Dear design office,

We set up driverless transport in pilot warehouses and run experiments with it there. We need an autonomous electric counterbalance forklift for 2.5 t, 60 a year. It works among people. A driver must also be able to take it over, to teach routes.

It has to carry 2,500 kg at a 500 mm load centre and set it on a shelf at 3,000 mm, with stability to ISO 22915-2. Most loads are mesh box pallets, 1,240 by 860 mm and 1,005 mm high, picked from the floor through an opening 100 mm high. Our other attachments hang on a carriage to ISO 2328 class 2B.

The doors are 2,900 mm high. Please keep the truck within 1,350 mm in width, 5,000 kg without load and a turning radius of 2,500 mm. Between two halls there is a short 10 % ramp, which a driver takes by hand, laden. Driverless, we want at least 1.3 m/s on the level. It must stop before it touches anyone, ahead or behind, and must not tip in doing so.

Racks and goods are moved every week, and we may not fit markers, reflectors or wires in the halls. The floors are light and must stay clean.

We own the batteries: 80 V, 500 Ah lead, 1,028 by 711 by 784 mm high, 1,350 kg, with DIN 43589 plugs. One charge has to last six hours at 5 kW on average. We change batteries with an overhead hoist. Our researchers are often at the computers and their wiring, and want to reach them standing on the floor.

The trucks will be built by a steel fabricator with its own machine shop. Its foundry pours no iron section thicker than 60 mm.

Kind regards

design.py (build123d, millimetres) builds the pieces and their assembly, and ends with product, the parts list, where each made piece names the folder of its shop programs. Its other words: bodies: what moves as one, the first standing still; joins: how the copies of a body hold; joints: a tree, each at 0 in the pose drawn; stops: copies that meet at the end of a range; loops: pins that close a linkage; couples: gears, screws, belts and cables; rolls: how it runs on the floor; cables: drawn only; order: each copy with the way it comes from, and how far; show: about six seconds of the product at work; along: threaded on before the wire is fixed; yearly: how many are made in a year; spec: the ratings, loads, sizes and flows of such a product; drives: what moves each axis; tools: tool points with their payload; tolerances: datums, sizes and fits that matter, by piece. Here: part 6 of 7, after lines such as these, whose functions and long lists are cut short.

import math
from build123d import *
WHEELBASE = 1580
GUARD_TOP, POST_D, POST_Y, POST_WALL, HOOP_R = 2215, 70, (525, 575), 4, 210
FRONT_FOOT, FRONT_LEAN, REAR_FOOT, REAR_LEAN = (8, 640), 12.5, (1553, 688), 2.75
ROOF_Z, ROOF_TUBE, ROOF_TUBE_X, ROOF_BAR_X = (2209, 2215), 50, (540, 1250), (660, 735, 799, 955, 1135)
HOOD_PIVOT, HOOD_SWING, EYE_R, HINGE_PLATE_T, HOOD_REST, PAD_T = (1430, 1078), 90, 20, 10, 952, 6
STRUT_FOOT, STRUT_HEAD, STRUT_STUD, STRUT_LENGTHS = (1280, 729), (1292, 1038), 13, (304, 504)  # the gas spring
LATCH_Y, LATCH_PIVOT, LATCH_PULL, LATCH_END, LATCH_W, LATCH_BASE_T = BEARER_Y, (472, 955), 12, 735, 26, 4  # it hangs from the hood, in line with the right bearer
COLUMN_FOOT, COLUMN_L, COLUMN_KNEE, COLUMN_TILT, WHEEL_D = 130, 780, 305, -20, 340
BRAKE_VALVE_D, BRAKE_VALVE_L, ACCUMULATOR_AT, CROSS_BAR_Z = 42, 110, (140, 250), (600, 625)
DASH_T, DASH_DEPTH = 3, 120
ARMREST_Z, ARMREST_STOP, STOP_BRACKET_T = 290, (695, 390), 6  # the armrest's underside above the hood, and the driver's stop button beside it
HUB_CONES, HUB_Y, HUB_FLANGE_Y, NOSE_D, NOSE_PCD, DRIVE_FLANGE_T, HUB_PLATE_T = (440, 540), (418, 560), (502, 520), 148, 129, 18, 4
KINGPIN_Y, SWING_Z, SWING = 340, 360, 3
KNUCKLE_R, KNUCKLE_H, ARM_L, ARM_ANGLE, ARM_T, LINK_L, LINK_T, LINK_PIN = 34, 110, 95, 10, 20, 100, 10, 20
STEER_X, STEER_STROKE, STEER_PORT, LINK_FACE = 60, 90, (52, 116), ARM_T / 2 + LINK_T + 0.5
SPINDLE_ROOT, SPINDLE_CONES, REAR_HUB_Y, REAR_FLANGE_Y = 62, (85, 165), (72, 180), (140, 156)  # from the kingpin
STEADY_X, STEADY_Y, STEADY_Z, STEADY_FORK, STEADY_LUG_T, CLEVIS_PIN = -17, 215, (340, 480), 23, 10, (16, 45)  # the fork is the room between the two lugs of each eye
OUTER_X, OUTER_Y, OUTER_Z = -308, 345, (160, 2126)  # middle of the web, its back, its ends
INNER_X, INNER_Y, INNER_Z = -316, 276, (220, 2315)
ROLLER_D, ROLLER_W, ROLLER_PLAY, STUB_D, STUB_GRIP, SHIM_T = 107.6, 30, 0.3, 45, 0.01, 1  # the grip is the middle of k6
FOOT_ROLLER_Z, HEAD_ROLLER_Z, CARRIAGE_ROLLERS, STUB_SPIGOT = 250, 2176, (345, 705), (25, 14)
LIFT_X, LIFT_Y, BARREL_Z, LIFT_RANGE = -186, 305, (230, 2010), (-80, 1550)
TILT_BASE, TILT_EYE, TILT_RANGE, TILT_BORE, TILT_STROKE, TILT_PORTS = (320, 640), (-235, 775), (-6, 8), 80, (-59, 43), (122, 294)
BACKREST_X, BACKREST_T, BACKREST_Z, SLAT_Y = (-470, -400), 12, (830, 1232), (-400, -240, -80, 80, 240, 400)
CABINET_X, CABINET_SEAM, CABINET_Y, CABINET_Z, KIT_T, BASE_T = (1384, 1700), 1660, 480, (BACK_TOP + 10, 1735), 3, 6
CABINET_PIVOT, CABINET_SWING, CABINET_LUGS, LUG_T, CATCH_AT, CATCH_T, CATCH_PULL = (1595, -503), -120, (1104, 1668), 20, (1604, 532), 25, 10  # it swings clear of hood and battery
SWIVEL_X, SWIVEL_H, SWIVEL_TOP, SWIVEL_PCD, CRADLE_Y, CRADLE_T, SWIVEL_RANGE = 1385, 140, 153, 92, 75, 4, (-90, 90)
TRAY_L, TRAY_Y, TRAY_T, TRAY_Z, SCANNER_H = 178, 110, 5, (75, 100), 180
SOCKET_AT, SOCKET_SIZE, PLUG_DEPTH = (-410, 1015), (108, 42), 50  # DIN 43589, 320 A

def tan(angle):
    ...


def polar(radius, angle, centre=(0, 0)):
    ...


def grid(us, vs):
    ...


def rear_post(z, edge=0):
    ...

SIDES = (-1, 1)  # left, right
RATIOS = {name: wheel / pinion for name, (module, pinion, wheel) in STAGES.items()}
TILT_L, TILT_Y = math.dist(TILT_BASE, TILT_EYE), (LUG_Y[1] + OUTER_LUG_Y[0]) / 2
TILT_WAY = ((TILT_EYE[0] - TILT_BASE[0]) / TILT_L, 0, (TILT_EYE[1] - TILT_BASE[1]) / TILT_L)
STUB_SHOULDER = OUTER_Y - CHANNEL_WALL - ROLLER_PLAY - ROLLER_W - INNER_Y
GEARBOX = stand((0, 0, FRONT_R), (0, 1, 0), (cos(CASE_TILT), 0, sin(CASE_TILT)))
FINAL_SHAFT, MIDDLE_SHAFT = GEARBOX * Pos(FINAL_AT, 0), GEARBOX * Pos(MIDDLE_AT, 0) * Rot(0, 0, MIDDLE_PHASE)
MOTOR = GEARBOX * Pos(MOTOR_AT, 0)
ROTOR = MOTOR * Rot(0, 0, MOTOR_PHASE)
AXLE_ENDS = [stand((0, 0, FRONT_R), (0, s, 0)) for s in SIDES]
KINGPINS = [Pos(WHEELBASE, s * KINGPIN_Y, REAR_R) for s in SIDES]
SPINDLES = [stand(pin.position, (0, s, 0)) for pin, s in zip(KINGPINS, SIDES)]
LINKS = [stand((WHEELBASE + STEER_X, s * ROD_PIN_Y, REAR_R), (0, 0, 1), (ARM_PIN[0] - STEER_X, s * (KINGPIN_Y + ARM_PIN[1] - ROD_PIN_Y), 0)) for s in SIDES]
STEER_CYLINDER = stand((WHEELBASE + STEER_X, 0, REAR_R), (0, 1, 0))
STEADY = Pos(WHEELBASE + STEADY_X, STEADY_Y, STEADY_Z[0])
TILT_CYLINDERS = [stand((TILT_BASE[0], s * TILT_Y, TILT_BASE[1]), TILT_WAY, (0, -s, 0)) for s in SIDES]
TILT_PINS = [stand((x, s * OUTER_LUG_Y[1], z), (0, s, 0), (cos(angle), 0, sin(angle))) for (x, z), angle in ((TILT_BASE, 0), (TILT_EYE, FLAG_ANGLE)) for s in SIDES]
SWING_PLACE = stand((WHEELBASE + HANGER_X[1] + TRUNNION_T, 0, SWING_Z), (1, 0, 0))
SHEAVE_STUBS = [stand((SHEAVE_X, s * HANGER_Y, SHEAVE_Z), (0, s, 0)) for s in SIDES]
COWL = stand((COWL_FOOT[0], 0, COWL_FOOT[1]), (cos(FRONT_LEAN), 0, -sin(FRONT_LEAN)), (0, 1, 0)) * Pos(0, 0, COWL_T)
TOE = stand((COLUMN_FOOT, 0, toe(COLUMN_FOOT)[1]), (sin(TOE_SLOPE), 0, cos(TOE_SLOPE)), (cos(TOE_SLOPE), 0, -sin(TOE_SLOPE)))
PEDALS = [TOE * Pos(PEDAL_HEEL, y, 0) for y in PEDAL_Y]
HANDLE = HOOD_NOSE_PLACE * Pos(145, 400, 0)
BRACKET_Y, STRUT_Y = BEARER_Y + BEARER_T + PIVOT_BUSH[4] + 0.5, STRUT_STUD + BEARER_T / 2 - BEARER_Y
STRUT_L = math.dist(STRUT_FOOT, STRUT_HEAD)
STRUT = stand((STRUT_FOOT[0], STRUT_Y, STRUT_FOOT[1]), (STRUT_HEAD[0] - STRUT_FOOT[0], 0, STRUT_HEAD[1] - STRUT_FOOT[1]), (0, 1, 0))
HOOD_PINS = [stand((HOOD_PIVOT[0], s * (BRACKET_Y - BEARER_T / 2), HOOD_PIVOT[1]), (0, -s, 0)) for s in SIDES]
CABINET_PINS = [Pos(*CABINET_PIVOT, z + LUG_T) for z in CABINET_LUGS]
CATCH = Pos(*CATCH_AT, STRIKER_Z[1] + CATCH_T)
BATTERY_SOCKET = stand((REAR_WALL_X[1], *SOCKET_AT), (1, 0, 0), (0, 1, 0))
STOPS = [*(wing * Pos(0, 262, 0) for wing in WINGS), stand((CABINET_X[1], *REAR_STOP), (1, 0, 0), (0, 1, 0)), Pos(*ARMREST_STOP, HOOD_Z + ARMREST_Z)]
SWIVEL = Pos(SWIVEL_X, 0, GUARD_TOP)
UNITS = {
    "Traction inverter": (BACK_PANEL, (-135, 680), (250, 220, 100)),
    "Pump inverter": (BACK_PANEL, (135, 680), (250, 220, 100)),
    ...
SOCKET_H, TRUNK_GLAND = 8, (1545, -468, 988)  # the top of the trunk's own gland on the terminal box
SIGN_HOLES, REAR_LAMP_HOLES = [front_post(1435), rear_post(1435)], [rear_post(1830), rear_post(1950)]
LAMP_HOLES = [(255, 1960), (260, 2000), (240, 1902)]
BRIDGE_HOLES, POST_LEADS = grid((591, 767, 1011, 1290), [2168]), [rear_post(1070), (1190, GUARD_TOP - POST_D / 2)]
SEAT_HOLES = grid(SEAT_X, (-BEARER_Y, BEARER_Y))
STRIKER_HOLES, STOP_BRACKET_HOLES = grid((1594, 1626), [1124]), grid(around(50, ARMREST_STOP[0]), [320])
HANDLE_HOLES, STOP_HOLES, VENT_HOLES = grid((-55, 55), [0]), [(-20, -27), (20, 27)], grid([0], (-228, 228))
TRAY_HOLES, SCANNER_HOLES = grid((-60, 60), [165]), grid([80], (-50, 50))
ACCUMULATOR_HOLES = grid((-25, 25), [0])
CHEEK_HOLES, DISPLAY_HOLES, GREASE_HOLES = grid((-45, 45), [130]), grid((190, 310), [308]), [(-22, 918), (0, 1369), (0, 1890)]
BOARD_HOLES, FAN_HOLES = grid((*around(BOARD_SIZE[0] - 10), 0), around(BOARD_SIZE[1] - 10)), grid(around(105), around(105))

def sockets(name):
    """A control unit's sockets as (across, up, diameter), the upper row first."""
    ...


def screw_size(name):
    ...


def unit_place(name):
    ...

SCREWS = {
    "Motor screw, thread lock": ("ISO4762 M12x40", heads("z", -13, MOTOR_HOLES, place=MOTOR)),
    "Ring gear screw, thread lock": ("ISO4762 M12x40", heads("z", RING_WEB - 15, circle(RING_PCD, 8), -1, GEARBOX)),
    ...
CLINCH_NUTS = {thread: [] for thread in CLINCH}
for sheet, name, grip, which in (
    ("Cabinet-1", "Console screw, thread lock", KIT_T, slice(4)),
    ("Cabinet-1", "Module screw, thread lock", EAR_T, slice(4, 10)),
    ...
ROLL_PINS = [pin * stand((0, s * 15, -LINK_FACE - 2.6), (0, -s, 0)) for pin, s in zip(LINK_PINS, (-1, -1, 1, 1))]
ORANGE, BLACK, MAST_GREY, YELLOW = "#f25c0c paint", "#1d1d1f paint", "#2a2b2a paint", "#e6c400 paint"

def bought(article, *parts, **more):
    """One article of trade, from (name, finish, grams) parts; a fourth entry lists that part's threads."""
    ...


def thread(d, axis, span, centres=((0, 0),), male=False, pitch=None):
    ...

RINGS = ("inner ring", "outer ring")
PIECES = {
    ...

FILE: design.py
    **bought("laser range scanner, 190 degrees, 50 m, 24 V", ("Navigation scanner", "#c8303c plastic", 2300, [t for s in SIDES for t in thread(6, "y", (s * (CRADLE_Y - CRADLE_T), s * (CRADLE_Y - CRADLE_T - 12)), CHEEK_HOLES)])),
    **bought("safety laser scanner, 190 degrees, 24 V", ("Safety scanner", YELLOW, 1900, thread(6, "z", (TRAY_T, TRAY_T + 12), SCANNER_HOLES) + thread(6, "z", (TRAY_T + SCANNER_H, TRAY_T + SCANNER_H - 12), SCANNER_HOLES)),
             ("Safety scanner window", "black plastic", 100)),
    **bought("amber flashing beacon 24 V 10 W on a pole, with a cable bush in its foot", ("Beacon pole", "black plastic", 450), ("Beacon", "#ff8a14 plastic", 250)),
    **bought("head lamp 24 V 25 W", ("Head lamp", "black plastic", 450, thread(6, "y", (-50, 50), LAMP_HOLES[:2])), ("Head lamp lens", "clear", 60)),
    **bought("indicator lamp 24 V 5 W", ("Indicator", "#e0701c plastic", 110, thread(6, "y", (-35, 35), LAMP_HOLES[2:]))),
    **bought("rear combination lamp 24 V: tail 2 W, stop, indicator and reversing 5 W each", ("Rear lamp", "black plastic", 500, thread(6, "y", (-35, 35), REAR_LAMP_HOLES)), ("Rear lamp lens", "#b01c14 plastic", 60)),
    **bought("tilting steering column with lock lever and gas spring, orbital unit, horn button and 340 wheel", ("Steering column", "#202022 plastic", 7000), ("Column head", "#202022 plastic", 4000), ("Steering wheel", "black plastic", 2200)),
    **bought("floor pedal with return spring and Hall sensor, 24 V", ("Pedal base", "black paint", 350), ("Pedal", "black plastic", 300)),
    **bought("treadle power brake valve for mineral oil, 0 to 45 bar at 300 N on the pedal, with return spring and stop lamp switch", ("Brake valve", "black paint", 1500), ("Brake pedal", "black plastic", 400)),
    **bought("diaphragm accumulator 0.75 l, precharged to 30 bar, on a charging valve 50 to 60 bar with check valve and pressure switch", ("Brake accumulator", "black paint", 4200, thread(8, "z", (0, -20), ACCUMULATOR_HOLES))),
    **bought("truck display 24 V with key switch, CAN", ("Display", "black plastic", 400, thread(6, "z", (DASH_DEPTH, DASH_DEPTH + 12), DISPLAY_HOLES))),
    **bought("suspension seat with a two-channel seat switch and a lap belt to ISO 24135", ("Seat", "#2b2627 plastic", 22000, thread(8, "y", (240, 215), grid((900, 1000), [115])))),
    **bought("armrest with three mini-levers, 24 V", ("Armrest", "#202022 plastic", 3200, thread(6, "z", (ARMREST_Z, ARMREST_Z + 14), STOP_BRACKET_HOLES))),
    **bought("bow handle, 110 centres, M6", ("Hood handle", "black plastic", 50, thread(6, "z", (0, 14), HANDLE_HOLES))),
    **bought(f"gas spring 10/22, stroke 200, length {STRUT_LENGTHS[1]}, 1200 N, with ball joints M8", ("Gas spring tube", "black paint", 214), ("Gas spring rod", "chrome", 180), ("Gas spring stud", "zinc steel", 20, thread(8, "z", (0, -10), male=True))),
    **bought("spring-loaded steel hook latch with a pull lever, 5 kN", ("Hood latch", "zinc steel", 140), ("Hood latch hook", "zinc steel", 520)),
    **bought("steel keeper for a hook latch, 5 kN, with slotted holes", ("Latch keeper", "zinc steel", 190)),
    **bought("spring-loaded index plunger M16 x 1.5, pin 10, travel 10", ("Cabinet catch", "blackened steel", 45, thread(16, "z", (0, 1 - CATCH_T), male=True, pitch=1.5)), ("Cabinet catch pin", "black plastic", 55)),
    **bought("flanged sintered bronze bush 16 x 22 x 20, flange 28 x 3", ("Pivot bush", "bronze", 32)),
    **bought("battery connector DIN 43589, 80 V 320 A, the half for a panel", ("Battery socket", "black plastic", 500)),
    **bought("battery connector DIN 43589, 80 V 320 A, the half with a handle", ("Battery plug", "black plastic", 550)),
    **bought("sealed terminal box with plug sockets and a gland M40, 96 ways", ("Terminal box", "grey plastic", 1300)),
    **bought("heavy-duty connector, 72 poles, bulkhead housing and side-entry hood", ("Cabinet connector", "grey paint", 380)),
}


def one(name, *numbers):
    return [f"{name}-{k}" for k in numbers or [1]]


def every(count, *names):
    return [f"{name}-{k + 1}" for name in names for k in range(count)]


def side(k, *names):
    """The left (1) or right (2) copy of each."""
    return [f"{name}-{k}" for name in names]


def share(name, k=None):
    """All screws of a name, or its left (1) or right (2) half."""
    count = len(SCREWS[name][1])
    return every(count, name)[slice(None) if k is None else slice((k - 1) * count // 2, k * count // 2)]


HANDS = {1: "left", 2: "right"}
CABINET_SHEETS = ("Cabinet", "Cabinet top", "Cabinet door", "Console", "Console lid")
BODIES = {
    "frame": ["Belly plate-1"],
    "differential": every(1, "Differential", "Ring gear") + every(2, "Differential bearing cone") + share("Ring gear screw, thread lock"),
    "final shaft": every(1, "Final gear shaft", "Middle gear", "Gear key") + one("Gear bearing inner ring", 1, 3),
    "middle shaft": every(1, "Middle gear shaft", "First gear") + one("Gear key", 2) + one("Gear bearing inner ring", 2, 4),
    "traction rotor": every(1, "Traction motor rotor", "Motor pinion", "Pinion key", "Pinion circlip", "Brake key", "Parking brake disc"),
    "steer axle": every(1, "Beam web", "Steering cylinder", "Stabiliser pin", "Stabiliser spring pin") + every(2, "Stabiliser lug", "Beam plate", "Trunnion plate", "Trunnion bush", "Kingpin angle sensor")
    + every(4, "Kingpin boss", "Kingpin bearing cup", "Kingpin seal") + share("Steer cylinder screw") + share("Sensor set screw, thread lock"),
    "steering rod": one("Steering rod"),
    "stabiliser": one("Stabiliser cylinder"),
    "stabiliser rod": one("Stabiliser rod"),
    "outer mast": every(1, "Low tie", "Middle tie", "Upper tie", "Tilt sensor", "Height encoder")
    + every(2, "Outer mast channel", "Pivot bracket", "Pivot cap", "Cylinder foot", "Cylinder guide", "Mast lug", "Eye bridge", "Eye plate", "Anchor lug", "Upper tie arm", "Mast doubler", "Mast tab", "Lift cylinder", "Hose-burst valve",
            "Roller carrier", "Head stub", "Head roller shim", "Head roller", "Wear pad", "Chain anchor", "Anchor nut") + share("Carrier screw, thread lock") + every(4, "Bracket bolt, thread lock") + every(4, "Setting washer") + every(6, "Mast blanking screw")
    + every(4, "Pivot shell") + one("Anchor nut", 5, 6) + one("Tilt pin", 3, 4) + one("Pin flag", 3, 4) + one("Flag screw, thread lock", 3, 4) + share("Pivot cap screw") + one("Mast blanking screw", *range(9, 17)) + share("Barrel screw") + one("Module screw, thread lock", *range(13, 17)),
    "inner mast": every(1, "Top tie", "Wire eye") + share("Carriage stop screw, thread lock") + every(2, "Inner mast channel", "Track bar", "Inner tie", "Carriage stop", "Head cheek", "Sheave hanger", "Sheave bearing", "Sheave washer", "Sheave bolt, thread lock", "Lift rod", "Rod screw, thread lock")
    + every(2, "Roller stub", "Roller shim", "Mast roller") + one("Roller stub", 7, 8) + one("Roller shim", 7, 8) + one("Mast blanking screw", 7, 8),
    "carriage": every(1, "Carriage plate", "Hitch plate", "Box pallet") + every(2, "Carriage bar", "Roller plate", "Fork", "Fork latch", "Backrest post", "Backrest rail", "Box pallet end mesh", "Box pallet side mesh")
    + every(4, "Box pallet plank") + every(len(SLAT_Y), "Backrest slat") + one("Roller stub", 3, 4, 5, 6) + one("Roller shim", 3, 4, 5, 6) + one("Mast roller", 3, 4, 5, 6) + one("Chain anchor", 3, 4) + one("Anchor nut", 3, 4, 7, 8) + share("Backrest bolt"),
    "scanner": every(1, "Swivel shaft", "Swivel spacer", "Swivel nut", "Swivel motor shaft", "Swivel set screw, thread lock", "Navigation scanner") + every(2, "Scanner cradle", "Swivel bearing inner ring") + share("Cradle screw, thread lock") + one("Scanner screw, thread lock", 7, 8, 9, 10),
    "hood": every(1, "Hood", "Hood handle", "Hood grommet", "Latch plate", "Hood latch", "Seat", "Armrest", "Stop bracket", "Console foot") + every(2, "Hood bearer", "Foot tab", "Pivot bush") + one("Gas spring stud", 2)
    + side(4, "Emergency stop box", "Emergency stop button") + one("Stop screw", 7, 8)
    + share("Handle screw, thread lock") + every(2, "Latch screw, thread lock") + share("Seat screw, thread lock") + one("Socket screw, thread lock", 3, 4) + one("Console screw, thread lock", 5, 6, 7, 8),
    "hood latch": one("Hood latch hook"),
    "strut rod": one("Gas spring rod"),
    "strut tube": one("Gas spring tube"),
    "cabinet": every(1, *CABINET_SHEETS, "Cabinet base", "Catch plate", "Cabinet catch", "Cabinet connector", "Touch panel", "Industrial PC", "Converter", "Cabinet fan", "DIN rail", "Safety PLC", "Interface board", "Grommet", "Mode switch", "Mode switch contacts")
    + every(2, "Cabinet ear", "Vent grille", "Rail end clamp") + one("Pivot bush", 3, 4) + every(len(BOARD_HOLES), "Board standoff") + side(3, "Emergency stop box", "Emergency stop button") + one("Stop screw", 5, 6) + every(4, "Fan screw")
    + share("Door screw, thread lock") + every(4, "Console screw, thread lock") + one("Module screw, thread lock", *range(5, 13)) + share("Rail screw, thread lock") + share("Board screw") + share("Vent screw")
    + [f"Clinch nut M{d}-{k + 1}" for d, nuts in CLINCH_NUTS.items() for k, (sheet, place) in enumerate(nuts) if sheet[:-2] in CABINET_SHEETS],
    "cabinet catch": one("Cabinet catch pin"),
    "battery plug": one("Battery plug"),
    "column head": one("Column head"),
    "steering wheel": one("Steering wheel"),
    "brake pedal": one("Brake pedal"),
    "accelerator": one("Pedal"),
}

for k, hand in HANDS.items():
    BODIES |= {
        f"{hand} drive wheel": side(k, "Side gear", "Wet brake discs", "Half shaft", "Drive hub", "Drive hub seal", "Drive flange", "Hub plate", "Drive rim", "Drive tyre") + one("Drive hub bearing cup", k, k + 2) + every(8, "Hub dowel")[4 * k - 4:4 * k]
        + share("Drive flange bolt, thread lock", k) + share("Drive wheel bolt", k),
        f"{hand} knuckle": side(k, "Knuckle", "Kingpin", "Kingpin nut", "Kingpin dust ring", "Kingpin magnet", "Kingpin spring pin", "Steering arm bush", "Steer hub nut", "Inner hub bearing cone", "Steer hub bearing cone")
        + one("Kingpin bearing cone", 2 * k - 1, 2 * k) + one("Kingpin sleeve", 2 * k - 1, 2 * k),
        f"{hand} steer wheel": side(k, "Steer hub", "Steer hub seal", "Hub cap", "Steer rim", "Steer tyre", "Inner hub bearing cup", "Steer hub bearing cup") + share("Steer wheel bolt", k),
        f"{hand} link": one("Steering link", 2 * k - 1, 2 * k) + one("Link pin", 2 * k - 1, 2 * k) + one("Link spring pin", 2 * k - 1, 2 * k),
        f"{hand} tilt cylinder": one("Tilt cylinder", k),
        f"{hand} tilt rod": one("Tilt rod", k),
        f"{hand} sheave": one("Chain sheave", k),
    }


def joined(kind, first, *others):
    return [[first, other, kind] for other in others]


def each_side(kind, first, *others):
    """Joins on the left and on the right; a name with a number is the same copy on both."""
    name = lambda piece, k: piece if piece[-1].isdigit() else f"{piece}-{k}"
    return [[name(first, k), name(other, k), kind] for k in HANDS for other in others]


# Welds are MAG fillet welds; cabinet, console and tank are TIG welded, and the hood is stitched to its bearers
JOINS = [
    *joined("weld", "Belly plate-1", "Front bulkhead-1", "Rear bulkhead-1"),
    *each_side("weld", "Side plate", "Belly plate-1", "Front bulkhead-1", "Rear bulkhead-1", "Deck-1", "Back plate-1", "Fender skirt", "Step tread"),
    *each_side("weld", "Axle cheek", "Front bulkhead-1", "Cross bar-1", "Fender"),
    *each_side("weld", "Fender", "Fender skirt", "Step back", "Cowl cheek"),
    *each_side("weld", "Step back", "Step tread", "Front bulkhead-1"),
    *joined("weld", "Front bulkhead-1", *every(4, "Tilt lug"), *every(2, "Cowl cheek")),
    *each_side("weld", "Cowl cheek", "Cowl plate-1", "Cowl wing"),
    *each_side("weld", "Lug gusset", "Front bulkhead-1", "Axle cheek", "Cowl cheek"),
    *[[f"Lug gusset-{k % 2 + 1}", f"Tilt lug-{k + 1}", "weld"] for k in range(4)],
    *each_side("weld", "Cross bar-1", "Column post"),
    *each_side("weld", "Belly plate-1", "Battery stop"),
    *each_side("weld", "Battery guide", "Battery stop", "Front bulkhead-1", "Rear bulkhead-1"),
    *each_side("weld", "Rear bulkhead-1", "Door tab"),
    *joined("weld", "Rear bulkhead-1", "Strut lug-1"),
    *each_side("weld", "Hood bracket", "Hinge plate-1", "Hood stop-1"),
    *each_side("weld", "Hood-1", "Hood bearer", "Foot tab"),
    *joined("weld", "Latch plate-1", "Hood-1", "Hood bearer-2"),
    *joined("weld", "Deck-1", "Rear bulkhead-1", "Back plate-1", "Stabiliser lug-3"),
    *joined("weld", "Back plate-1", "Post plate-1", "Post plate-2", "Stabiliser lug-4"),
    *each_side("weld", "Tail rail", "Rear bulkhead-1", "Deck-1", "Axle hanger-1", "Axle hanger-2", "Weight ledge-1"),
    *joined("weld", "Guard hoop-1", "Sill-1", "Lamp bracket-1", "Lower cabinet lug-1", "Upper cabinet lug-1", *every(2, "Roof tube"), *every(len(ROOF_BAR_X), "Roof bar"), *every(4, "Guard sleeve")),
    *joined("weld", "Front guard leg-1", "Sill-2", "Lamp bracket-2", "Roof tube-1", *every(3, "Roof bar"), *one("Guard sleeve", 5, 6, 9, 10)),
    *joined("weld", "Rear guard leg-1", "Sill-2", "Striker lug-1", "Roof tube-2", *one("Roof bar", 4, 5), *one("Guard sleeve", 7, 8, 11, 12)),
    *joined("weld", "Bridge plate-1", "Bridge tube-1"),
    *joined("weld", "Roof tube-1", "Visor-1"),
    *joined("weld", "Roof plate-1", "Roof tube-2", "Roof bar-4", "Roof bar-5"),
    *joined("weld", "Beacon plate-1", "Roof bar-1", "Roof bar-2"),
    *joined("weld", "Beam plate-1", "Beam web-1", "Kingpin boss-1", "Kingpin boss-3"),
    *joined("weld", "Beam plate-2", "Beam web-1", "Kingpin boss-2", "Kingpin boss-4", "Trunnion plate-1", "Trunnion plate-2", *every(2, "Stabiliser lug")),
    *each_side("weld", "Outer mast channel", "Low tie-1", "Cylinder guide", "Mast lug", "Upper tie arm", "Mast doubler", "Mast tab"),
    *each_side("weld", "Low tie-1", "Pivot bracket", "Cylinder foot"),
    *each_side("weld", "Cylinder foot", "Pivot bracket"),
    *each_side("weld", "Eye bridge", "Mast lug", "Eye plate"),
    *each_side("weld", "Middle tie-1", "Mast lug", "Anchor lug"),
    *each_side("weld", "Upper tie-1", "Upper tie arm"),
    *each_side("weld", "Inner mast channel", "Track bar", "Inner tie-1", "Inner tie-2", "Top tie-1"),
    *each_side("weld", "Roller carrier", "Head stub"),
    *each_side("weld", "Top tie-1", "Head cheek", "Sheave hanger"),
    *[[f"Roller stub-{k + 1}", f"{carrier}-{n}", "weld"] for k, (carrier, n) in enumerate(grid(["Inner mast channel"], HANDS) + grid(["Roller plate"], (1, 1, 2, 2)) + grid(["Sheave hanger"], HANDS))],
    *joined("weld", "Carriage plate-1", "Carriage bar-1", "Carriage bar-2"),
    *each_side("weld", "Roller plate", "Carriage bar-1", "Carriage bar-2", "Hitch plate-1"),
    *each_side("weld", "Backrest rail", *every(2, "Backrest post"), *every(len(SLAT_Y), "Backrest slat")),
    *[[pin, f"Pin flag-{k + 1}", "weld"] for k, pin in enumerate(every(4, "Tilt pin") + one("Swing pin"))],
    *joined("weld", "Tank back-1", "Tank shell-1", "Tank floor-1", "Tank lid-1"),
    *joined("weld", "Tank shell-1", "Tank floor-1", "Tank lid-1", "Filter seat-1", "Tank stub-2"),
    *joined("weld", "Tank floor-1", "Tank baffle-1", "Drain boss-1", "Tank stub-1"),
    *joined("weld", "Tank baffle-1", "Tank back-1", "Tank shell-1"),
    *joined("weld", "Cabinet-1", "Cabinet base-1", "Cabinet top-1", "Catch plate-1", *every(2, "Cabinet ear")),
    *joined("weld", "Console-1", "Console lid-1"),
    *joined("press", "Left gear case-1", "Case dowel-1", "Case diamond pin-1"),
    *joined("press", "Right gear case-1", "Motor shaft seal-1"),
    *joined("snap", "Traction motor rotor-1", "Pinion circlip-1"),
    *joined("press", "Final gear shaft-1", "Middle gear-1", *one("Gear bearing inner ring", 1, 3)),
    *joined("press", "Middle gear shaft-1", "First gear-1", *one("Gear bearing inner ring", 2, 4)),
    *each_side("press", "Differential-1", "Differential bearing cone"),
    *each_side("press", "Drive hub", "Drive hub seal"),
    *[[f"{piece}-{k // 4 + 1}", f"Hub dowel-{k + 1}", "press"] for k in range(8) for piece in ("Drive hub", "Drive flange")],
    *each_side("press", "Steer hub", "Steer hub seal", "Inner hub bearing cup", "Steer hub bearing cup", "Hub cap"),
    *[[f"Drive hub-{k}", f"Drive hub bearing cup-{k + n}", "press"] for k in HANDS for n in (0, 2)],
    *[[f"Kingpin boss-{k}", f"{part}-{k}", "press"] for k in range(1, 5) for part in ("Kingpin bearing cup", "Kingpin seal")],
    *each_side("press", "Kingpin spring pin", "Knuckle", "Kingpin"),
    *each_side("press", "Knuckle", "Steering arm bush"),
    *each_side("press", "Trunnion plate", "Trunnion bush"),
    *[[eye, f"Pivot bush-{k + 1}", "press"] for k, eye in enumerate(every(2, "Hood bearer", "Cabinet ear"))],
    *[[f"Link pin-{2 * k - a}", f"Steering link-{2 * k - b}", "press"] for k in HANDS for a, b in grid((0, 1), (0, 1))],
    *[[f"Link pin-{k}", f"Link spring pin-{k}", "press"] for k in range(1, 5)],
    *[[f"Stabiliser spring pin-{k}", held, "press"] for k in (1, 2) for held in (f"Stabiliser pin-{k}", f"Stabiliser lug-{2 * k - 1}")],
    *[[f"Roller stub-{k + 1}", ring, "press"] for k, ring in enumerate(every(6, "Mast roller") + every(2, "Sheave bearing"))],
    *each_side("press", "Head stub", "Head roller"),
    *joined("press", "Swivel housing-1", "Swivel bearing outer ring-2"),
    *joined("press", "Cabinet-1", *every(len(BOARD_HOLES), "Board standoff")),
    *[[sheet, f"Clinch nut M{d}-{k + 1}", "press"] for d, nuts in CLINCH_NUTS.items() for k, (sheet, place) in enumerate(nuts)],
    *joined("snap", "Safety PLC-1", "DIN rail-1"),
    *joined("clamp", "DIN rail-1", *every(2, "Rail end clamp")),
    *[[wall, f"Grommet-{k + 1}", "snap"] for k, wall in enumerate(("Cabinet-1", "Roof box-1", "Roof box-1", "Rear cover-1"))],
    *joined("snap", "Hood-1", "Hood grommet-1"),
    *joined("snap", "Cowl plate-1", "Cowl grommet-1"),
    *joined("snap", "Roof plate-1", "Roof grommet-1"),
    *joined("snap", "Guard hoop-1", *every(2, "Post grommet")),
    *joined("snap", "Deck-1", "Deck grommet-1"),
    *each_side("snap", "Tail rail", "Tail grommet"),
    *joined("snap", "Axle cheek-1", "Cheek grommet-1"),
    *each_side("snap", "Axle cheek", "Cheek trim"),
    *each_side("snap", "Front bulkhead-1", "Front notch trim"),
    *each_side("snap", "Rear bulkhead-1", "Rear notch trim"),
    *joined("snap", "Back plate-1", "Back plate trim-1"),
    *joined("glue", "Floor plate-1", "Floor mat-1"),
    *joined("glue", "Toe board-1", "Toe mat-1"),
    *each_side("glue", "Front bulkhead-1", "Hood pad"),
    *joined("rests", "Battery-1", "Belly plate-1"),
    *joined("rests", "Drawbar pin-1", "Counterweight-1"),
    *joined("rests", "Box pallet-1", "Fork-1", "Fork-2"),
]

UP, DOWN, FRONT, REAR, LEFT, RIGHT = (0, 0, 1), (0, 0, -1), (-1, 0, 0), (1, 0, 0), (0, -1, 0), (0, 1, 0)
OUT = {1: LEFT, 2: RIGHT}


def axis_of(place):
    return [round(v, 5) for v in place.z_axis.direction]


def hinge(name, on, place, axis=None, moves=None, **more):
    return {"name": name, "type": "hinge", "on": on, "moves": moves or name, "at": list(place.position), "axis": axis or axis_of(place), **more}


def slide(name, on, moves, place, axis, span, **more):
    return {"name": name, "type": "slide", "on": on, "moves": moves, "at": list(place.position), "axis": axis, "range": span, **more}


# The battery is charged with the hood open. To change it, its two clamps, the right sign and the guard's bridge come off too: it is hoisted over the sill and goes out to the right
BEFORE_HOOD = {"cabinet catch": CATCH_PULL, "cabinet": CABINET_SWING, "column": COLUMN_TILT, "hood latch": LATCH_PULL}
JOINTS = [
    hinge("drive", "frame", GEARBOX, moves="differential"),
    hinge("final shaft", "frame", FINAL_SHAFT),
    hinge("middle shaft", "frame", MIDDLE_SHAFT),
    hinge("traction rotor", "frame", MOTOR),
    hinge("swing", "frame", Pos(WHEELBASE, 0, SWING_Z), REAR, "steer axle", range=(-SWING, SWING), holds_by="load"),
    slide("steering", "steer axle", "steering rod", STEER_CYLINDER, RIGHT, (-STEER_STROKE, STEER_STROKE)),
    hinge("stabiliser", "frame", STEADY * Pos(0, 0, STEADY_Z[1] - STEADY_Z[0]), REAR, range=(-3, 3)),
    slide("stabiliser stroke", "stabiliser", "stabiliser rod", STEADY, UP, (-15, 15)),
    hinge("tilt", "frame", GEARBOX, moves="outer mast", range=TILT_RANGE),
    slide("lift", "outer mast", "inner mast", Pos(OUTER_X, 0, FOOT_ROLLER_Z), UP, LIFT_RANGE),
    slide("carriage", "inner mast", "carriage", Pos(INNER_X, 0, CARRIAGE_ROLLERS[0]), UP, LIFT_RANGE),
    hinge("swivel", "frame", SWIVEL, moves="scanner", range=SWIVEL_RANGE),
    hinge("column", "frame", TOE * Pos(0, 0, COLUMN_KNEE), RIGHT, "column head", range=(COLUMN_TILT, 0), holds_by=["Steering column-1", "Column head-1"]),
    hinge("steering wheel", "column head", TOE * Pos(0, 0, 600), holds_by="hand"),
    slide("cabinet catch", "cabinet", "cabinet catch", CATCH, UP, (0, CATCH_PULL), holds_by=["Cabinet catch-1", "Cabinet catch pin-1"]),
    hinge("cabinet", "frame", CABINET_PINS[0], range=(CABINET_SWING, 0), after={"cabinet catch": CATCH_PULL}, holds_by=["Cabinet catch pin-1", "Cabinet striker-1"]),
    hinge("hood latch", "hood", Pos(LATCH_PIVOT[0], LATCH_Y, LATCH_PIVOT[1]), RIGHT, range=(0, LATCH_PULL), holds_by=["Hood latch-1", "Hood latch hook-1"]),
    hinge("hood", "frame", HOOD_PINS[0], RIGHT, range=(0, HOOD_SWING), after=BEFORE_HOOD, holds_by=["Gas spring tube-1", "Gas spring rod-1"]),
    hinge("strut", "frame", STRUT, RIGHT, "strut rod", range=(-3, 12)),
    slide("strut stroke", "strut rod", "strut tube", STRUT * Pos(0, 0, 100), axis_of(STRUT), [round(length - STRUT_L, 1) for length in STRUT_LENGTHS]),
    slide("battery plug", "frame", "battery plug", BATTERY_SOCKET, FRONT, (0, PLUG_DEPTH - 1), comes_out=True, after={**BEFORE_HOOD, "hood": HOOD_SWING}),
    hinge("brake pedal", "frame", PEDALS[0] * Pos(0, 0, 25), RIGHT, range=(-18, 0), holds_by=["Brake valve-1", "Brake pedal-1"]),
    hinge("accelerator", "frame", PEDALS[1] * Pos(0, 0, 25), RIGHT, range=(-18, 0), holds_by=["Pedal base-1", "Pedal-1"]),
]
LOOPS = [{"between": ["stabiliser rod", "steer axle"], "at": list(STEADY.position), "axis": REAR},
         {"between": ["strut tube", "hood"], "at": [STRUT_HEAD[0], STRUT_Y, STRUT_HEAD[1]], "axis": RIGHT}]
COUPLES = [
    {"follows": "final shaft", "drive": "drive", "ratio": -RATIOS["final"], "between": ["Final gear shaft-1", "Ring gear-1"]},
    {"follows": "middle shaft", "drive": "final shaft", "ratio": -RATIOS["middle"], "between": ["Middle gear shaft-1", "Middle gear-1"]},
    {"follows": "traction rotor", "drive": "middle shaft", "ratio": -RATIOS["first"], "between": ["Motor pinion-1", "First gear-1"]},
    {"follows": "carriage", "drive": "lift", "ratio": 1, "cable": True},
]
for k, hand in HANDS.items():
    n = k - 1
    JOINTS += [
        hinge(f"{hand} drive wheel", "frame", AXLE_ENDS[n] * Pos(0, 0, sum(HUB_CONES) / 2), RIGHT),
        hinge(f"{hand} kingpin", "steer axle", KINGPINS[n], moves=f"{hand} knuckle", range=(-80, 58) if k == 1 else (-58, 80)),
        hinge(f"{hand} steer wheel", f"{hand} knuckle", SPINDLES[n] * Pos(0, 0, sum(SPINDLE_CONES) / 2), RIGHT),
        hinge(f"{hand} link", "steering rod", LINKS[n], range=(-70, 70)),
        hinge(f"{hand} tilt cylinder", "frame", TILT_CYLINDERS[n], RIGHT, range=(-5, 5)),
        slide(f"{hand} tilt stroke", f"{hand} tilt cylinder", f"{hand} tilt rod", TILT_CYLINDERS[n] * Pos(0, 0, 300), TILT_WAY, TILT_STROKE),
        hinge(f"{hand} sheave", "inner mast", SHEAVE_STUBS[n] * Pos(0, 0, STUB_SHOULDER + ROLLER_W / 2), RIGHT),
    ]
    LOOPS += [
        {"between": [f"{hand} link", f"{hand} knuckle"], "at": list((LINKS[n] * Pos(LINK_L, 0, 0)).position), "axis": UP},
        {"between": [f"{hand} tilt rod", "outer mast"], "at": [TILT_EYE[0], SIDES[n] * TILT_Y, TILT_EYE[1]], "axis": RIGHT},
    ]
    COUPLES += [
        {"follows": f"{hand} drive wheel", "drive": "drive", "ratio": 1, "between": [f"Side gear-{k}", "Differential-1"], "unit": True},  # as on a straight course
    ]


def put(way, travel, *copies):
    return [{"put": list(copies), "from": list(way), "travel": travel}]


def in_turn(way, travel, *copies):
    return [step for copy in copies for step in put(way, travel, copy)]


def from_outside(travel, *names):
    """The left copies from the left, the right ones from the right."""
    return [step for k in HANDS for step in put(OUT[k], travel, *side(k, *names))]


def by_path(path, *copies):
    return [{"put": list(copies), "path": [list(move) for move in path]}]


def fasten(name, *numbers):
    """Drives the screws of a name, or some of them, each along its own axis."""
    size, places = SCREWS[name]
    ways = {}
    for k in numbers or range(1, len(places) + 1):
        ways.setdefault(tuple(axis_of(places[k - 1])), []).append(f"{name}-{k}")
    return [step for way, copies in ways.items() for step in put(way, screw_size(size)[2] + 2, *copies)]


def singly(name, *then):
    """The same for screws in narrow places, one at a time; then: their further moves out."""
    size, places = SCREWS[name]
    return [step for k, place in enumerate(places) for step in by_path([way_of(place, (0, 0, screw_size(size)[2] + 2)), *then], f"{name}-{k + 1}")]


def group(name, first, *steps):
    return [{"group": name, "steps": [{"put": first if isinstance(first, list) else [first]}, *(step for more in steps for step in more)]}]


def way_of(place, local):
    return [round(v, 5) for v in (place * Pos(*local)).position - place.position]


def tapers(name, *numbers):
    return one(f"{name} cup", *numbers) + one(f"{name} cone", *numbers)


def balls(name, *numbers):
    return [copy for ring in RINGS for copy in one(f"{name} {ring}", *numbers)]


def against(way):
    return [-v for v in way]


def hub_group(name, k, bearing):
    return group(f"{HANDS[k]} {name}", f"{name}-{k}", put(against(OUT[k]), 80, *tapers(bearing, k)), put(against(OUT[k]), 40, f"{name} seal-{k}"))


def hub_steps(name, k, outer):
    return [*put(OUT[k], 260, f"@{HANDS[k]} {name}"), *put(OUT[k], 80, *tapers(f"{name} bearing", outer)), *put(OUT[k], 60, f"{name} nut-{k}")]


def both(steps):
    return [step for k in HANDS for step in steps(k)]


def clinched(*sheets):
    """Presses the self-clinching nuts into these sheets."""
    ways = {}
    for d, nuts in CLINCH_NUTS.items():
        for k, (sheet, place) in enumerate(nuts):
            if sheet in sheets:
                ways.setdefault(tuple(axis_of(place)), []).append(f"Clinch nut M{d}-{k + 1}")
    return [step for way, copies in ways.items() for step in put(way, 20, *copies)]


def anchors(first, above, below):
    """Two chain anchors go in with their lock nuts, and get the nuts that set the chains' length."""
    return [*put(UP, above, f"@anchor {first}", f"@anchor {first + 1}"), *put(DOWN, below, *one("Anchor nut", first, first + 1))]


def rollers(first, count, travel):
    """Shims and rollers go onto this count of stubs on each side."""
    return both(lambda k: [step for name in ("Roller shim", "Mast roller") for step in put(OUT[k], travel, *one(name, *range(first + count * (k - 1), first + count * k)))])


BARE_HOOD = every(1, "Hood", "Latch plate", "Console foot", "Hood handle", "Hood grommet") + every(2, "Hood bearer", "Foot tab", "Pivot bush", "Handle screw, thread lock") + one("Console screw, thread lock", 5, 6, 7, 8)
ORDER = [
    # The weldments, which are painted before their bearings and fittings go in
    *(step for k in range(1, 5) for step in group(f"anchor {k}", f"Chain anchor-{k}", put(DOWN, 80, f"Anchor nut-{k + 4}"))),
    *group("guard", "Guard hoop-1", put(RIGHT, 100, "Sill-1", "Lamp bracket-1", *every(2, "Roof tube"), *every(len(ROOF_BAR_X), "Roof bar")), put(RIGHT, 200, "Front guard leg-1", "Rear guard leg-1"), put(RIGHT, 100, "Sill-2"),
           put(REAR, 100, "Lower cabinet lug-1", "Upper cabinet lug-1", "Striker lug-1"),
           put(FRONT, 400, "Lamp bracket-2", "Visor-1"), put(UP, 50, "Roof plate-1", "Beacon plate-1"), put(LEFT, 60, *every(4, "Guard sleeve")), put(RIGHT, 60, *one("Guard sleeve", *range(5, 13)))),
    *group("bridge", "Bridge plate-1", put(LEFT, 50, "Bridge tube-1")),
    *group("beam", "Beam plate-1", in_turn(UP, 100, "Beam web-1", "Beam plate-2"), put(DOWN, 60, *one("Kingpin boss", 1, 3)), put(UP, 60, *one("Kingpin boss", 2, 4)),
           put(UP, 100, "Trunnion plate-1", "Trunnion plate-2", *every(2, "Stabiliser lug"))),
    *both(lambda k: group(f"{HANDS[k]} knuckle", f"Knuckle-{k}", put(UP, 80, f"Steering arm bush-{k}"))),
    *group("outer mast", "Low tie-1", put(FRONT, 100, *every(2, "Outer mast channel")), put(REAR, 100, *every(2, "Pivot bracket", "Cylinder guide")), from_outside(100, "Cylinder foot", "Mast lug", "Upper tie arm", "Mast doubler", "Mast tab"),
           from_outside(50, "Eye bridge"), from_outside(50, "Eye plate"), put(REAR, 300, "Middle tie-1", "Upper tie-1"), put(UP, 1400, *every(2, "Anchor lug"))),
    *group("inner mast", "Top tie-1", put(DOWN, 50, *every(2, "Inner mast channel", "Sheave hanger")), put(REAR, 200, *every(2, "Inner tie")), from_outside(100, "Track bar", "Roller stub"), from_outside(50, "Head cheek"),
           both(lambda k: by_path([(0, SIDES[k - 1] * 20, 0), (0, 0, -100)], f"Roller stub-{6 + k}")), fasten("Mast blanking screw", 7, 8),
           rollers(1, 1, 100), both(lambda k: [step for copies in (one("Roller shim", 6 + k), side(k, "Sheave bearing", "Chain sheave"), side(k, "Sheave washer"), side(k, "Sheave bolt, thread lock"))
                                            for step in by_path([(0, SIDES[k - 1] * 40, 0), (250, 0, 0)], *copies)])),
    *group("carriage", "Carriage plate-1", put(REAR, 50, *every(2, "Carriage bar")), put(REAR, 100, *every(2, "Roller plate")), put(REAR, 200, "Hitch plate-1"),
           put(LEFT, 350, *one("Roller stub", 3, 4)), put(RIGHT, 350, *one("Roller stub", 5, 6)), rollers(3, 2, 350), anchors(3, 350, 150)),
    *both(lambda k: group(f"{HANDS[k]} head roller", f"Roller carrier-{k}", in_turn(against(OUT[k]), 50, *side(k, "Head stub", "Head roller shim", "Head roller", "Wear pad")),
                          put(OUT[k], 20, *one("Setting washer", 2 * k - 1, 2 * k)), fasten("Bracket bolt, thread lock", 2 * k - 1, 2 * k))),
    *group("backrest", "Backrest rail-1", put(UP, 50, *every(len(SLAT_Y), "Backrest slat")), put(UP, 50, "Backrest rail-2"), from_outside(50, "Backrest post")),
    *(step for k, place in enumerate([*TILT_PINS, SWING_PLACE]) for step in group(f"pin {k + 1}", (every(4, "Tilt pin") + one("Swing pin"))[k], put(axis_of(place), 20, f"Pin flag-{k + 1}"))),
    *group("tank", "Tank shell-1", put(DOWN, 50, "Tank floor-1"), put(FRONT, 50, "Tank back-1"), put(UP, 250, "Tank baffle-1"), put(UP, 50, "Tank lid-1"), put(DOWN, 50, "Drain boss-1", "Tank stub-1"), put(LEFT, 50, "Tank stub-2"),
           put(DOWN, 30, "Oil plug-3"), put(RIGHT, 50, "Filter seat-1"),
           put(UP, 120, "Oil filler-1"), fasten("Filler screw"), put(RIGHT, 200, "Oil filter-1"), fasten("Filter screw")),
    *group("console", "Console-1", put(UP, 50, "Console lid-1"), clinched("Console-1", "Console lid-1"), from_outside(300, "Vent grille"), fasten("Vent screw"), put(UP, 50, "Touch panel-1"), fasten("Module screw, thread lock", 11, 12)),
    *group("cabinet", "Cabinet-1", put(FRONT, 30, *every(len(BOARD_HOLES), "Board standoff")), clinched("Cabinet-1"), put(DOWN, 100, "Cabinet base-1"), put(UP, 100, "Cabinet top-1"), clinched("Cabinet top-1"),
           put(LEFT, 50, *every(2, "Cabinet ear")), put(RIGHT, 50, "Catch plate-1"), put(DOWN, 50, *one("Pivot bush", 3, 4)), put(LEFT, 50, "Cabinet connector-1"),
           put(REAR, 350, *every(1, "Industrial PC", "Converter", "Cabinet fan", "Interface board")), by_path([(400, 0, 0)], "DIN rail-1"), fasten("Module screw, thread lock", *range(5, 11)), fasten("Rail screw, thread lock"), fasten("Fan screw", 1, 2, 3, 4), fasten("Board screw"),
           put(REAR, 350, "Safety PLC-1"), both(lambda k: by_path([(0, SIDES[k - 1] * 34, 0), (350, 0, 0)], f"Rail end clamp-{k}")),
           put(REAR, 350, "Grommet-1"), put(FRONT, 100, "@console"), fasten("Console screw, thread lock", 1, 2, 3, 4)),
    {"put": ["Belly plate-1"]},
    *put(UP, 100, "Front bulkhead-1", "Rear bulkhead-1"), *put(FRONT, 100, *every(2, "Axle cheek")), *put(UP, 400, "Cross bar-1"), *from_outside(300, "Fender"), *from_outside(100, "Fender skirt"),
    *put(UP, 700, *every(2, "Step tread")), *put(UP, 700, *every(2, "Step back")), *put(UP, 500, *every(2, "Lug gusset")), *put(UP, 950, *every(2, "Battery stop")), *put(UP, 950, *every(2, "Battery guide")),
    *put(UP, 500, *every(4, "Tilt lug")), *put(UP, 500, *every(2, "Cowl cheek")), *put(axis_of(COWL), 300, "Cowl plate-1"), *by_path([(0, 0, 20), (120, 0, 0), (0, 0, 600)], *every(2, "Column post")),
    *put(FRONT, 100, *every(2, "Cowl wing")), *put(REAR, 100, "Deck-1"), *put(REAR, 100, "Back plate-1"), *from_outside(100, "Side plate"), *put(DOWN, 400, *every(2, "Tail rail")),
    *put(DOWN, 400, *every(2, "Axle hanger"), *one("Stabiliser lug", 3, 4)), *put(REAR, 100, "Weight ledge-1"), *put(UP, 450, *every(2, "Post plate", "Door tab"), "Strut lug-1"),
    *put(FRONT, 60, *every(2, "Front notch trim")), *put(REAR, 60, *every(2, "Rear notch trim")), *put(REAR, 40, "Back plate trim-1"), *put(UP, 40, "Deck grommet-1"), *from_outside(40, "Tail grommet"), *put(RIGHT, 40, *every(2, "Cheek trim")), *put(LEFT, 40, "Cheek grommet-1"),
    # The drive axle
    *group("traction motor", every(1, "Traction motor stator", "Traction motor rotor"), put(way_of(ROTOR, REAR), 150, "Pinion key-1")),
    *group("differential", one("Differential") + every(2, "Side gear"), put(RIGHT, 150, "Ring gear-1"), fasten("Ring gear screw, thread lock"), both(lambda k: put(OUT[k], 50, *tapers("Differential bearing", k)))),
    *group("middle shaft", "Middle gear shaft-1", put(way_of(MIDDLE_SHAFT, REAR), 50, "Gear key-2"), put(LEFT, 100, "First gear-1")),
    *group("final shaft", "Final gear shaft-1", put(way_of(FINAL_SHAFT, REAR), 50, "Gear key-1"), put(RIGHT, 100, "Middle gear-1")),
    *group("drive axle", "Left gear case-1", put(LEFT, 400, "@traction motor"), fasten("Motor screw, thread lock"), put(RIGHT, 250, "Motor pinion-1"), put(RIGHT, 250, "Pinion circlip-1"), put(RIGHT, 250, *balls("Gear bearing", 1)), put(RIGHT, 250, *balls("Gear bearing", 2)),
           in_turn(RIGHT, 350, "@differential", "@middle shaft", "@final shaft"), put(RIGHT, 100, *balls("Gear bearing", 3)), put(RIGHT, 100, *balls("Gear bearing", 4)), put(RIGHT, 160, "Case dowel-1", "Case diamond pin-1"),
           put(RIGHT, 200, "Right gear case-1"), fasten("Gear case screw"), put(RIGHT, 60, "Breather-1", *every(2, "Oil plug")), put(RIGHT, 80, "Motor shaft seal-1"), put(way_of(ROTOR, REAR), 150, "Brake key-1"),
           put(RIGHT, 100, "Parking brake-1", "Parking brake disc-1"), fasten("Parking brake screw"), from_outside(100, "Differential shim"), from_outside(200, "Wet brake", "Wet brake discs"), from_outside(150, "Axle tube"), singly("Axle tube screw"),
           put(REAR, 250, *every(2, "Axle shim"))),
    *put(FRONT, 700, "@drive axle"), *fasten("Axle bolt"),
    *both(lambda k: hub_group("Drive hub", k, "Drive hub bearing") + hub_steps("Drive hub", k, k + 2)),
    *from_outside(600, "Half shaft"), *from_outside(50, "Drive flange"), *both(lambda k: put(OUT[k], 50, *every(8, "Hub dowel")[4 * k - 4:4 * k])), *from_outside(50, "Hub plate"), *fasten("Drive flange bolt, thread lock"),
    # The steer axle
    *both(lambda k: hub_group("Steer hub", k, "Inner hub bearing")),
    *group("steer axle", "@beam", put(FRONT, 50, "Trunnion bush-1"), put(REAR, 50, "Trunnion bush-2"), put(DOWN, 60, *one("Kingpin seal", 1, 3)), put(UP, 130, *one("Kingpin seal", 2, 4)),
           put(REAR, 150, "Steering cylinder-1", "Steering rod-1"), fasten("Steer cylinder screw"),
           both(lambda k: [*put(OUT[k], 150, f"@{HANDS[k]} knuckle"), *put(DOWN, 60, f"Kingpin sleeve-{2 * k - 1}"), *put(UP, 140, f"Kingpin sleeve-{2 * k}"),
                           *put(DOWN, 50, *tapers("Kingpin bearing", 2 * k - 1)), *put(UP, 110, *tapers("Kingpin bearing", 2 * k)), *put(DOWN, 50, f"Kingpin dust ring-{k}"), *put(DOWN, 260, f"Kingpin-{k}"),
                           *put(FRONT, 100, f"Kingpin spring pin-{k}"), *put(UP, 100, f"Kingpin nut-{k}"), *put(UP, 100, f"Kingpin magnet-{k}"), *put(UP, 100, f"Kingpin angle sensor-{k}"), *put(REAR, 150, *one("Steering link", 2 * k - 1, 2 * k)),
                           *put(UP, 230, *one("Link pin", 2 * k - 1, 2 * k)), *put(axis_of(ROLL_PINS[2 * k - 1]), 100, *one("Link spring pin", 2 * k - 1, 2 * k)),
                           *hub_steps("Steer hub", k, k), *put(OUT[k], 30, f"Hub cap-{k}")]), fasten("Sensor set screw, thread lock")),
    *put(DOWN, 300, "@steer axle"), *put(REAR, 250, "@pin 5"), *fasten("Flag screw, thread lock", 5),
    *by_path([(0, 45, 0), (0, 0, -5), (400, 0, 0)], "Stabiliser cylinder-1", "Stabiliser rod-1"), *put(REAR, 200, *every(2, "Stabiliser pin")),
    *by_path([(0, 45, 0), (-80, 0, 0), (0, 400, 0)], *every(2, "Stabiliser spring pin")),
    # Counterweight, control gear and hydraulics
    *group("pump", "Pump motor-1", put(RIGHT, 50, "Gear pump-1"), fasten("Pump screw")),
    *put(REAR, 400, *every(2, "Ballast")), *fasten("Counterweight bolt", 3, 4, 5, 6), *put(REAR, 400, "Counterweight-1"), *fasten("Counterweight bolt", 1, 2), *fasten("Ledge bolt"),
    *put(REAR, 400, *every(1, "Traction inverter", "Pump inverter", "Main controller", "Horn")), *fasten("Inverter screw, thread lock", *range(1, 9)),
    *group("rear cover", "Rear cover-1", clinched("Rear cover-1"), put(FRONT, 50, "Inverter fan-1"), fasten("Fan screw", 5, 6, 7, 8), put(REAR, 30, "Grommet-4")),
    *put(REAR, 200, "@rear cover"), *fasten("Rear cover screw, thread lock"), *by_path([(0, 0, 188), (150, 0, 0)], "Drawbar pin-1"),
    *by_path([(0, 45, 0), (0, 0, 650)], "Steering pump unit-1"), *fasten("Steering pump screw"), *put(UP, 650, "@pump"), *put(UP, 650, *share("Pump motor bolt")),
    *by_path([(0, -80, 0), (0, 0, 400)], "@tank"), *fasten("Tank screw, thread lock"), *put(UP, 450, "Steering pump controller-1"), *put(UP, 350, "Contactor panel-1"), *by_path([(-30, 0, 0), (0, 0, 350)], "Terminal box-1"),
    *by_path([(150, 0, 0), (0, 0, 400)], *one("Inverter screw, thread lock", 9, 10, 13, 14)), *by_path([(-100, 0, 0), (0, 0, 400)], *one("Inverter screw, thread lock", 11, 12)),
    *by_path([(30, 0, 0), (0, 0, 200)], "Battery socket-1"), *fasten("Socket screw, thread lock", 1, 2), *put(UP, 700, "Valve block-1", "Front module-1", "Safety distributor-1"), *fasten("Valve screw"), *by_path([(-75, 0, 0), (0, 0, 700)], *every(4, "Module screw, thread lock")),
    *put(FRONT, 400, "Brake accumulator-1"), *fasten("Bracket bolt, thread lock", 7, 8),
    # The mast
    *both(lambda k: [*put(TILT_WAY, 600, *side(k, "Tilt cylinder", "Tilt rod")), *by_path([(0, SIDES[k - 1] * 80, 0), (0, 0, 700)], f"@pin {k}")]), *fasten("Flag screw, thread lock", 1, 2),
    *group("loaded inner mast", "@inner mast", put(DOWN, 50, "Wire eye-1"), put(DOWN, 600, "@carriage"), put(DOWN, 200, *every(2, "Carriage stop")), fasten("Carriage stop screw, thread lock"),
           both(lambda k: by_path([(0, 0, -400), (0, SIDES[k - 1] * 100, 0)], f"@{HANDS[k]} head roller"))),
    *both(lambda k: group(f"{HANDS[k]} lift cylinder", side(k, "Lift cylinder", "Lift rod"))),
    *group("mast", "@outer mast", put(UP, 2100, "@left lift cylinder", "@right lift cylinder"), put(REAR, 60, *every(2, "Hose-burst valve")), fasten("Barrel screw"), fasten("Mast blanking screw", *range(9, 17)), anchors(1, 1400, 200),
           put(UP, 100, "Tilt sensor-1", "Height encoder-1"), fasten("Module screw, thread lock", *range(13, 17)), put(REAR, 150, *one("Pivot shell", 1, 2)), fasten("Mast blanking screw", *range(1, 7)),
           put(UP, 2200, "@loaded inner mast"), fasten("Carrier screw, thread lock"), fasten("Rod screw, thread lock")),
    *put(FRONT, 500, "@mast"), *by_path([(75, 0, 0), (0, 0, -300)], *one("Pivot shell", 3, 4)), *by_path([(75, 0, 0), (0, 0, -300)], *every(2, "Pivot cap")), *singly("Pivot cap screw", (50, 0, 0), (0, 0, -400)),
    *both(lambda k: put(OUT[k], 260, f"@pin {k + 2}")), *fasten("Flag screw, thread lock", 3, 4),
    *group("front scanner", "Scanner yoke-1", put(FRONT, 250, "Scanner tray-1"), fasten("Tray screw, thread lock", 1, 2), put(FRONT, 250, "Safety scanner-1", "Safety scanner window-1"), fasten("Scanner screw, thread lock", 1, 2)),
    *put(DOWN, 250, "@front scanner"), *fasten("Yoke bolt, thread lock"),
    # Battery, floor, guard and covers
    *put(UP, 1000, "Battery-1"), *put(FRONT, 150, "Battery plug-1"), *put(axis_of(TOE), 650, "Toe board-1"), *put(UP, 600, "Floor plate-1"), *fasten("Floor screw"), *put(UP, 600, "Floor mat-1"), *put(axis_of(TOE), 500, "Toe mat-1"),
    *by_path([way_of(TOE, (0, 0, BRAKE_VALVE_L + 5)), (150, 0, 0), (0, 0, 500)], "Brake valve-1", "Brake pedal-1", "Pedal base-1", "Pedal-1"), *fasten("Pedal screw, thread lock"),
    *group("dash", "Dash-1", put(axis_of(COWL), 150, "Display-1", *every(6, "Large washer")), put(against(axis_of(COWL)), 150, *one("Large washer", 7, 8)), fasten("Display screw")),
    *put(axis_of(COWL), 250, "Cowl grommet-1"), *by_path([way_of(COWL, (0, 0, 60)), (0, 0, 60), way_of(COWL, (0, 0, 200))], "@dash"), *singly("Dash screw", (200, 0, 0), (0, 0, 400)),
    *put(UP, 100, *every(2, "Hood pad")), *put(UP, 100, *every(2, "Battery clamp")), *fasten("Battery clamp bolt"), *put(FRONT, 60, "Latch keeper-1"), *fasten("Latch screw, thread lock", 3, 4),
    *put(UP, 1700, "@guard"), *both(lambda k: by_path([(-80, 0, 0), (0, SIDES[k - 1] * 200, 0)], *one("Guard shim", 4 * k - 3, 4 * k - 2))
                                       + by_path([(-50, 0, 0), (0, 0, 450), (-70, 0, 0), (0, SIDES[k - 1] * 200, 0)], *one("Guard shim", 4 * k - 1, 4 * k))),
    *put(LEFT, 30, *every(4, "Guard washer")), *put(RIGHT, 30, *one("Guard washer", 5, 6, 7, 8)), *fasten("Guard screw"),
    *put(RIGHT, 100, "@bridge"), *put(LEFT, 30, *one("Guard washer", 9, 10, 11, 12)), *fasten("Bridge screw"), *put(RIGHT, 30, *every(2, "Post grommet")), *fasten("Frame blanking screw", *range(1, 7)),
    *both(lambda k: by_path([(0, 0, 12), (0, SIDES[k - 1] * 200, 0)], *one("Frame blanking screw", 5 + 2 * k, 6 + 2 * k))),
    *both(lambda k: by_path([(0, 0, 28), (0, SIDES[k - 1] * 60, 0)], *side(k, "Battery cover", "Bay door"))), *fasten("Cover screw"), *by_path([(0, 0, 20), (-60, 0, 0), (0, 0, 200)], "Bay cover-1"), *fasten("Bay cover screw, thread lock"),
    *group("hood hinge", "Hinge plate-1", put(FRONT, 50, *every(2, "Hood bracket")), put(UP, 50, "Hood stop-1")), *put(UP, 200, "@hood hinge"), *fasten("Hinge bolt, thread lock"),
    *group("hood", "Hood-1", put(DOWN, 150, *every(2, "Hood bearer")), put(DOWN, 100, "Latch plate-1"), put(UP, 50, *every(2, "Foot tab")), from_outside(40, "Pivot bush"), put(UP, 50, "Console foot-1"), fasten("Console screw, thread lock", 5, 6, 7, 8),
           put(axis_of(HANDLE), 50, "Hood handle-1"), fasten("Handle screw, thread lock"), put(UP, 60, "Hood grommet-1")),
    *by_path([(-4, 0, 0), (0, 0, 200), (0, -1200, 0)], "@hood"), *both(lambda k: by_path([(0, -SIDES[k - 1] * 60, 0), (0, 0, 100), (900, 0, 0)], f"Pivot shoulder screw-{k}")),
    {"put": every(1, "Gas spring tube", "Gas spring rod") + every(2, "Gas spring stud"), "path": [[0, 14, 0], [0, 0, 400], [0, -800, 0]], "aside": {copy: [0, 0, 800] for copy in BARE_HOOD}},  # under the raised hood
    *by_path([(0, 60, 0), (-80, 0, 0), (0, 0, 250)], "Hood latch-1", "Hood latch hook-1"), *by_path([(-100, 0, 0), (0, 0, 250)], *every(2, "Latch screw, thread lock")),
    *put(axis_of(TOE), 600, "Steering column-1", "Column head-1", "Steering wheel-1"), *singly("Column screw"),
    *group("armrest", "Armrest-1", put(DOWN, 30, "Stop bracket-1"), fasten("Socket screw, thread lock", 3, 4)),
    *group("seat", "Seat-1", put(RIGHT, 50, "@armrest"), fasten("Seat screw, thread lock", 5, 6)), *by_path([(0, 0, 20), (0, 1000, 0)], "@seat"), *singly("Seat screw, thread lock")[:len(SEAT_HOLES)],
    # The navigation kit
    *put(REAR, 200, "Cabinet striker-1"), *put(RIGHT, 50, *one("Setting washer", 5, 6)), *fasten("Bracket bolt, thread lock", 5, 6),
    *by_path([(0, 0, 10), (900, 0, 0)], "@cabinet"), *put(UP, 60, *one("Pivot shoulder screw", 3, 4)), *put(UP, 100, "Cabinet catch-1", "Cabinet catch pin-1"),
    *group("door", "Cabinet door-1", clinched("Cabinet door-1"), put(REAR, 30, "Mode switch-1"), put(FRONT, 30, "Mode switch contacts-1")), *put(REAR, 250, "@door"), *fasten("Door screw, thread lock"),
    *(step for k, stop in enumerate(STOPS) for step in put(axis_of(stop), 450, *side(k + 1, "Emergency stop box", "Emergency stop button"))), *fasten("Stop screw"),
    *group("roof box", "Roof box-1", clinched("Roof box-1"), put(REAR, 30, *one("Grommet", 2, 3))), *put(UP, 400, "@roof box"), *fasten("Roof box screw, thread lock"), *put(UP, 200, "Roof grommet-1"), *put(DOWN, 60, "Swivel gear motor-1", "Swivel motor shaft-1"), *fasten("Swivel motor screw"),
    *group("swivel", "Swivel housing-1", put(UP, 30, *balls("Swivel bearing", 2)), put(DOWN, 140, "Swivel spacer-1"), put(DOWN, 60, *balls("Swivel bearing", 1)), put(UP, 160, "Swivel shaft-1"), put(DOWN, 50, "Swivel nut-1")),
    *put(UP, 150, "@swivel"), *fasten("Swivel housing screw"), *put(REAR, 100, "Swivel set screw, thread lock-1"), *put(UP, 50, *every(2, "Scanner cradle")), *fasten("Cradle screw, thread lock"), *put(UP, 200, "Navigation scanner-1"), *fasten("Scanner screw, thread lock", 7, 8, 9, 10),
    *put(FRONT, 50, *every(3, "Roof box socket")), *put(REAR, 20, *every(3, "Socket nut")), *put(UP, 400, "WLAN client-1", "Swivel driver-1", "Roof terminals-1"), *fasten("Roof unit screw"),
    *group("roof lid", "Roof lid-1", put(UP, 30, "Aerial-1"), put(DOWN, 40, "Aerial nut-1")), *by_path([(0, 0, 28), (-350, 0, 0)], "@roof lid"), *fasten("Roof lid screw, thread lock"), *put(UP, 400, "Beacon pole-1", "Beacon-1"), *fasten("Beacon screw"),
    *put(REAR, 100, "Scanner tray-2"), *fasten("Tray screw, thread lock", 3, 4), *put(REAR, 200, "Safety scanner-2", "Safety scanner window-2"), *put(REAR, 200, "Scanner hood-1"), *fasten("Scanner screw, thread lock", 3, 4, 5, 6),
    # Lamps, signs, wheels, forks and the load
    *both(lambda k: put(FRONT, 650, *side(k, "Head lamp", "Head lamp lens")) + put(FRONT, 650, f"Indicator-{k}") + put(REAR, 650, *side(k, "Rear lamp", "Rear lamp lens"))), *fasten("Lamp screw"), *fasten("Rear lamp screw"),
    *from_outside(50, "Sign"), *both(lambda k: put(OUT[k], 50, *one("Large washer", 7 + 2 * k, 8 + 2 * k))), *fasten("Sign screw"),
    *both(lambda k: put(against(OUT[k]), 30, *one("Sign nut", 2 * k - 1, 2 * k))), *from_outside(300, "Drive rim", "Drive tyre"), *fasten("Drive wheel bolt"), *from_outside(250, "Steer rim", "Steer tyre"), *fasten("Steer wheel bolt"),
    *from_outside(400, "Fork"), *put(UP, 100, *every(2, "Fork latch")), *put(UP, 500, "@backrest"), *fasten("Backrest bolt"),
    *put(UP, 200, "Box pallet-1", *every(2, "Box pallet end mesh", "Box pallet side mesh"), *every(4, "Box pallet plank")),
]


def cable(d, *corners, finish="black rubber"):
    """A cable or hose from corner to corner, each rounded as far as the runs beside it allow; a name among the corners is the body that carries those after it."""
    body, spots, through = "frame", [], []
    for corner in corners:
        if isinstance(corner, str):
            body = corner
        else:
            spots.append((body, Vector(corner)))
    runs = [b - a for (_, a), (_, b) in zip(spots, spots[1:])]
    turns = [0, *(tan(a.get_angle(b) / 2) for a, b in zip(runs, runs[1:])), 0]
    radii = [min(4 * d + 10, 0.97 * run.length / max(a + b, 0.001)) for run, a, b in zip(runs, turns, turns[1:])]
    for k, (body, spot) in enumerate(spots):
        before, after = runs[max(k - 1, 0)], runs[min(k, len(runs) - 1)]
        back = turns[k] * min(radii[max(k - 1, 0):k + 1])
        ends = [(spot - before.normalized() * back, before), (spot + after.normalized() * back, after)] if back > 1 else [(spot, after)]
        through += [[body, [round(v, 1) for v in at], [round(v, 3) for v in way.normalized()]] for at, way in ends]
    return {"d": d, "finish": finish, "through": through}

def on(place, *corners):
    return [tuple((place * Pos(*corner)).position) for corner in corners]


def plug(name, k, out=35):
    """The first two corners of a lead that leaves a control unit's socket."""
    (x, y, _), face = sockets(name)[k], UNITS[name][2][2] + SOCKET_H
    return on(unit_place(name), (x, y, face), (x, y, face + out))


def socket(name, k, out=35):
    """The last two corners of a lead that ends there."""
    return plug(name, k, out)[::-1]


def through_back(y, z, rear=1700):
    """From the bay through the back plate, into the inverters' room."""
    return [(1500, y, z), (rear, y, z)]


def beside_battery(s, drop):
    """From the rear bay to the front one: through the bulkheads' notches and behind the battery's guide, and in under the step; the runs lie one above the other."""
    y = s * 544
    return [(1340, y, 670 - drop), (1130, y, 670 - drop), (700, y, 325 - drop), (400 + 0.5 * drop, y, 325 - drop)]


def to_connector(k):
    x, z = UNITS["Cabinet connector"][1]
    return [(x, 90 - CABINET_Y, z - 24 + 12 * k), (x, -CABINET_Y, z - 24 + 12 * k)]


def up_left_post():
    """The roof harness inside the left hoop, ahead of the screws that cross it."""
    (x0, z0), (x1, z1), y = *POST_LEADS, -POST_Y[1] + 11
    bend = (rear_post(z1)[0] - HOOP_R * tan(45 - REAR_LEAN / 2), z1 - HOOP_R)
    line = [(rear_post(z)[0] - 18, z) for z in (1200, 1950)] + [polar(HOOP_R - 8, angle, bend) for angle in (25, 55, 85)]
    return [(x0, 40 - POST_Y[0], z0), (x0, y, z0), *((x, y, z) for x, z in line), (x1, y, z1)]
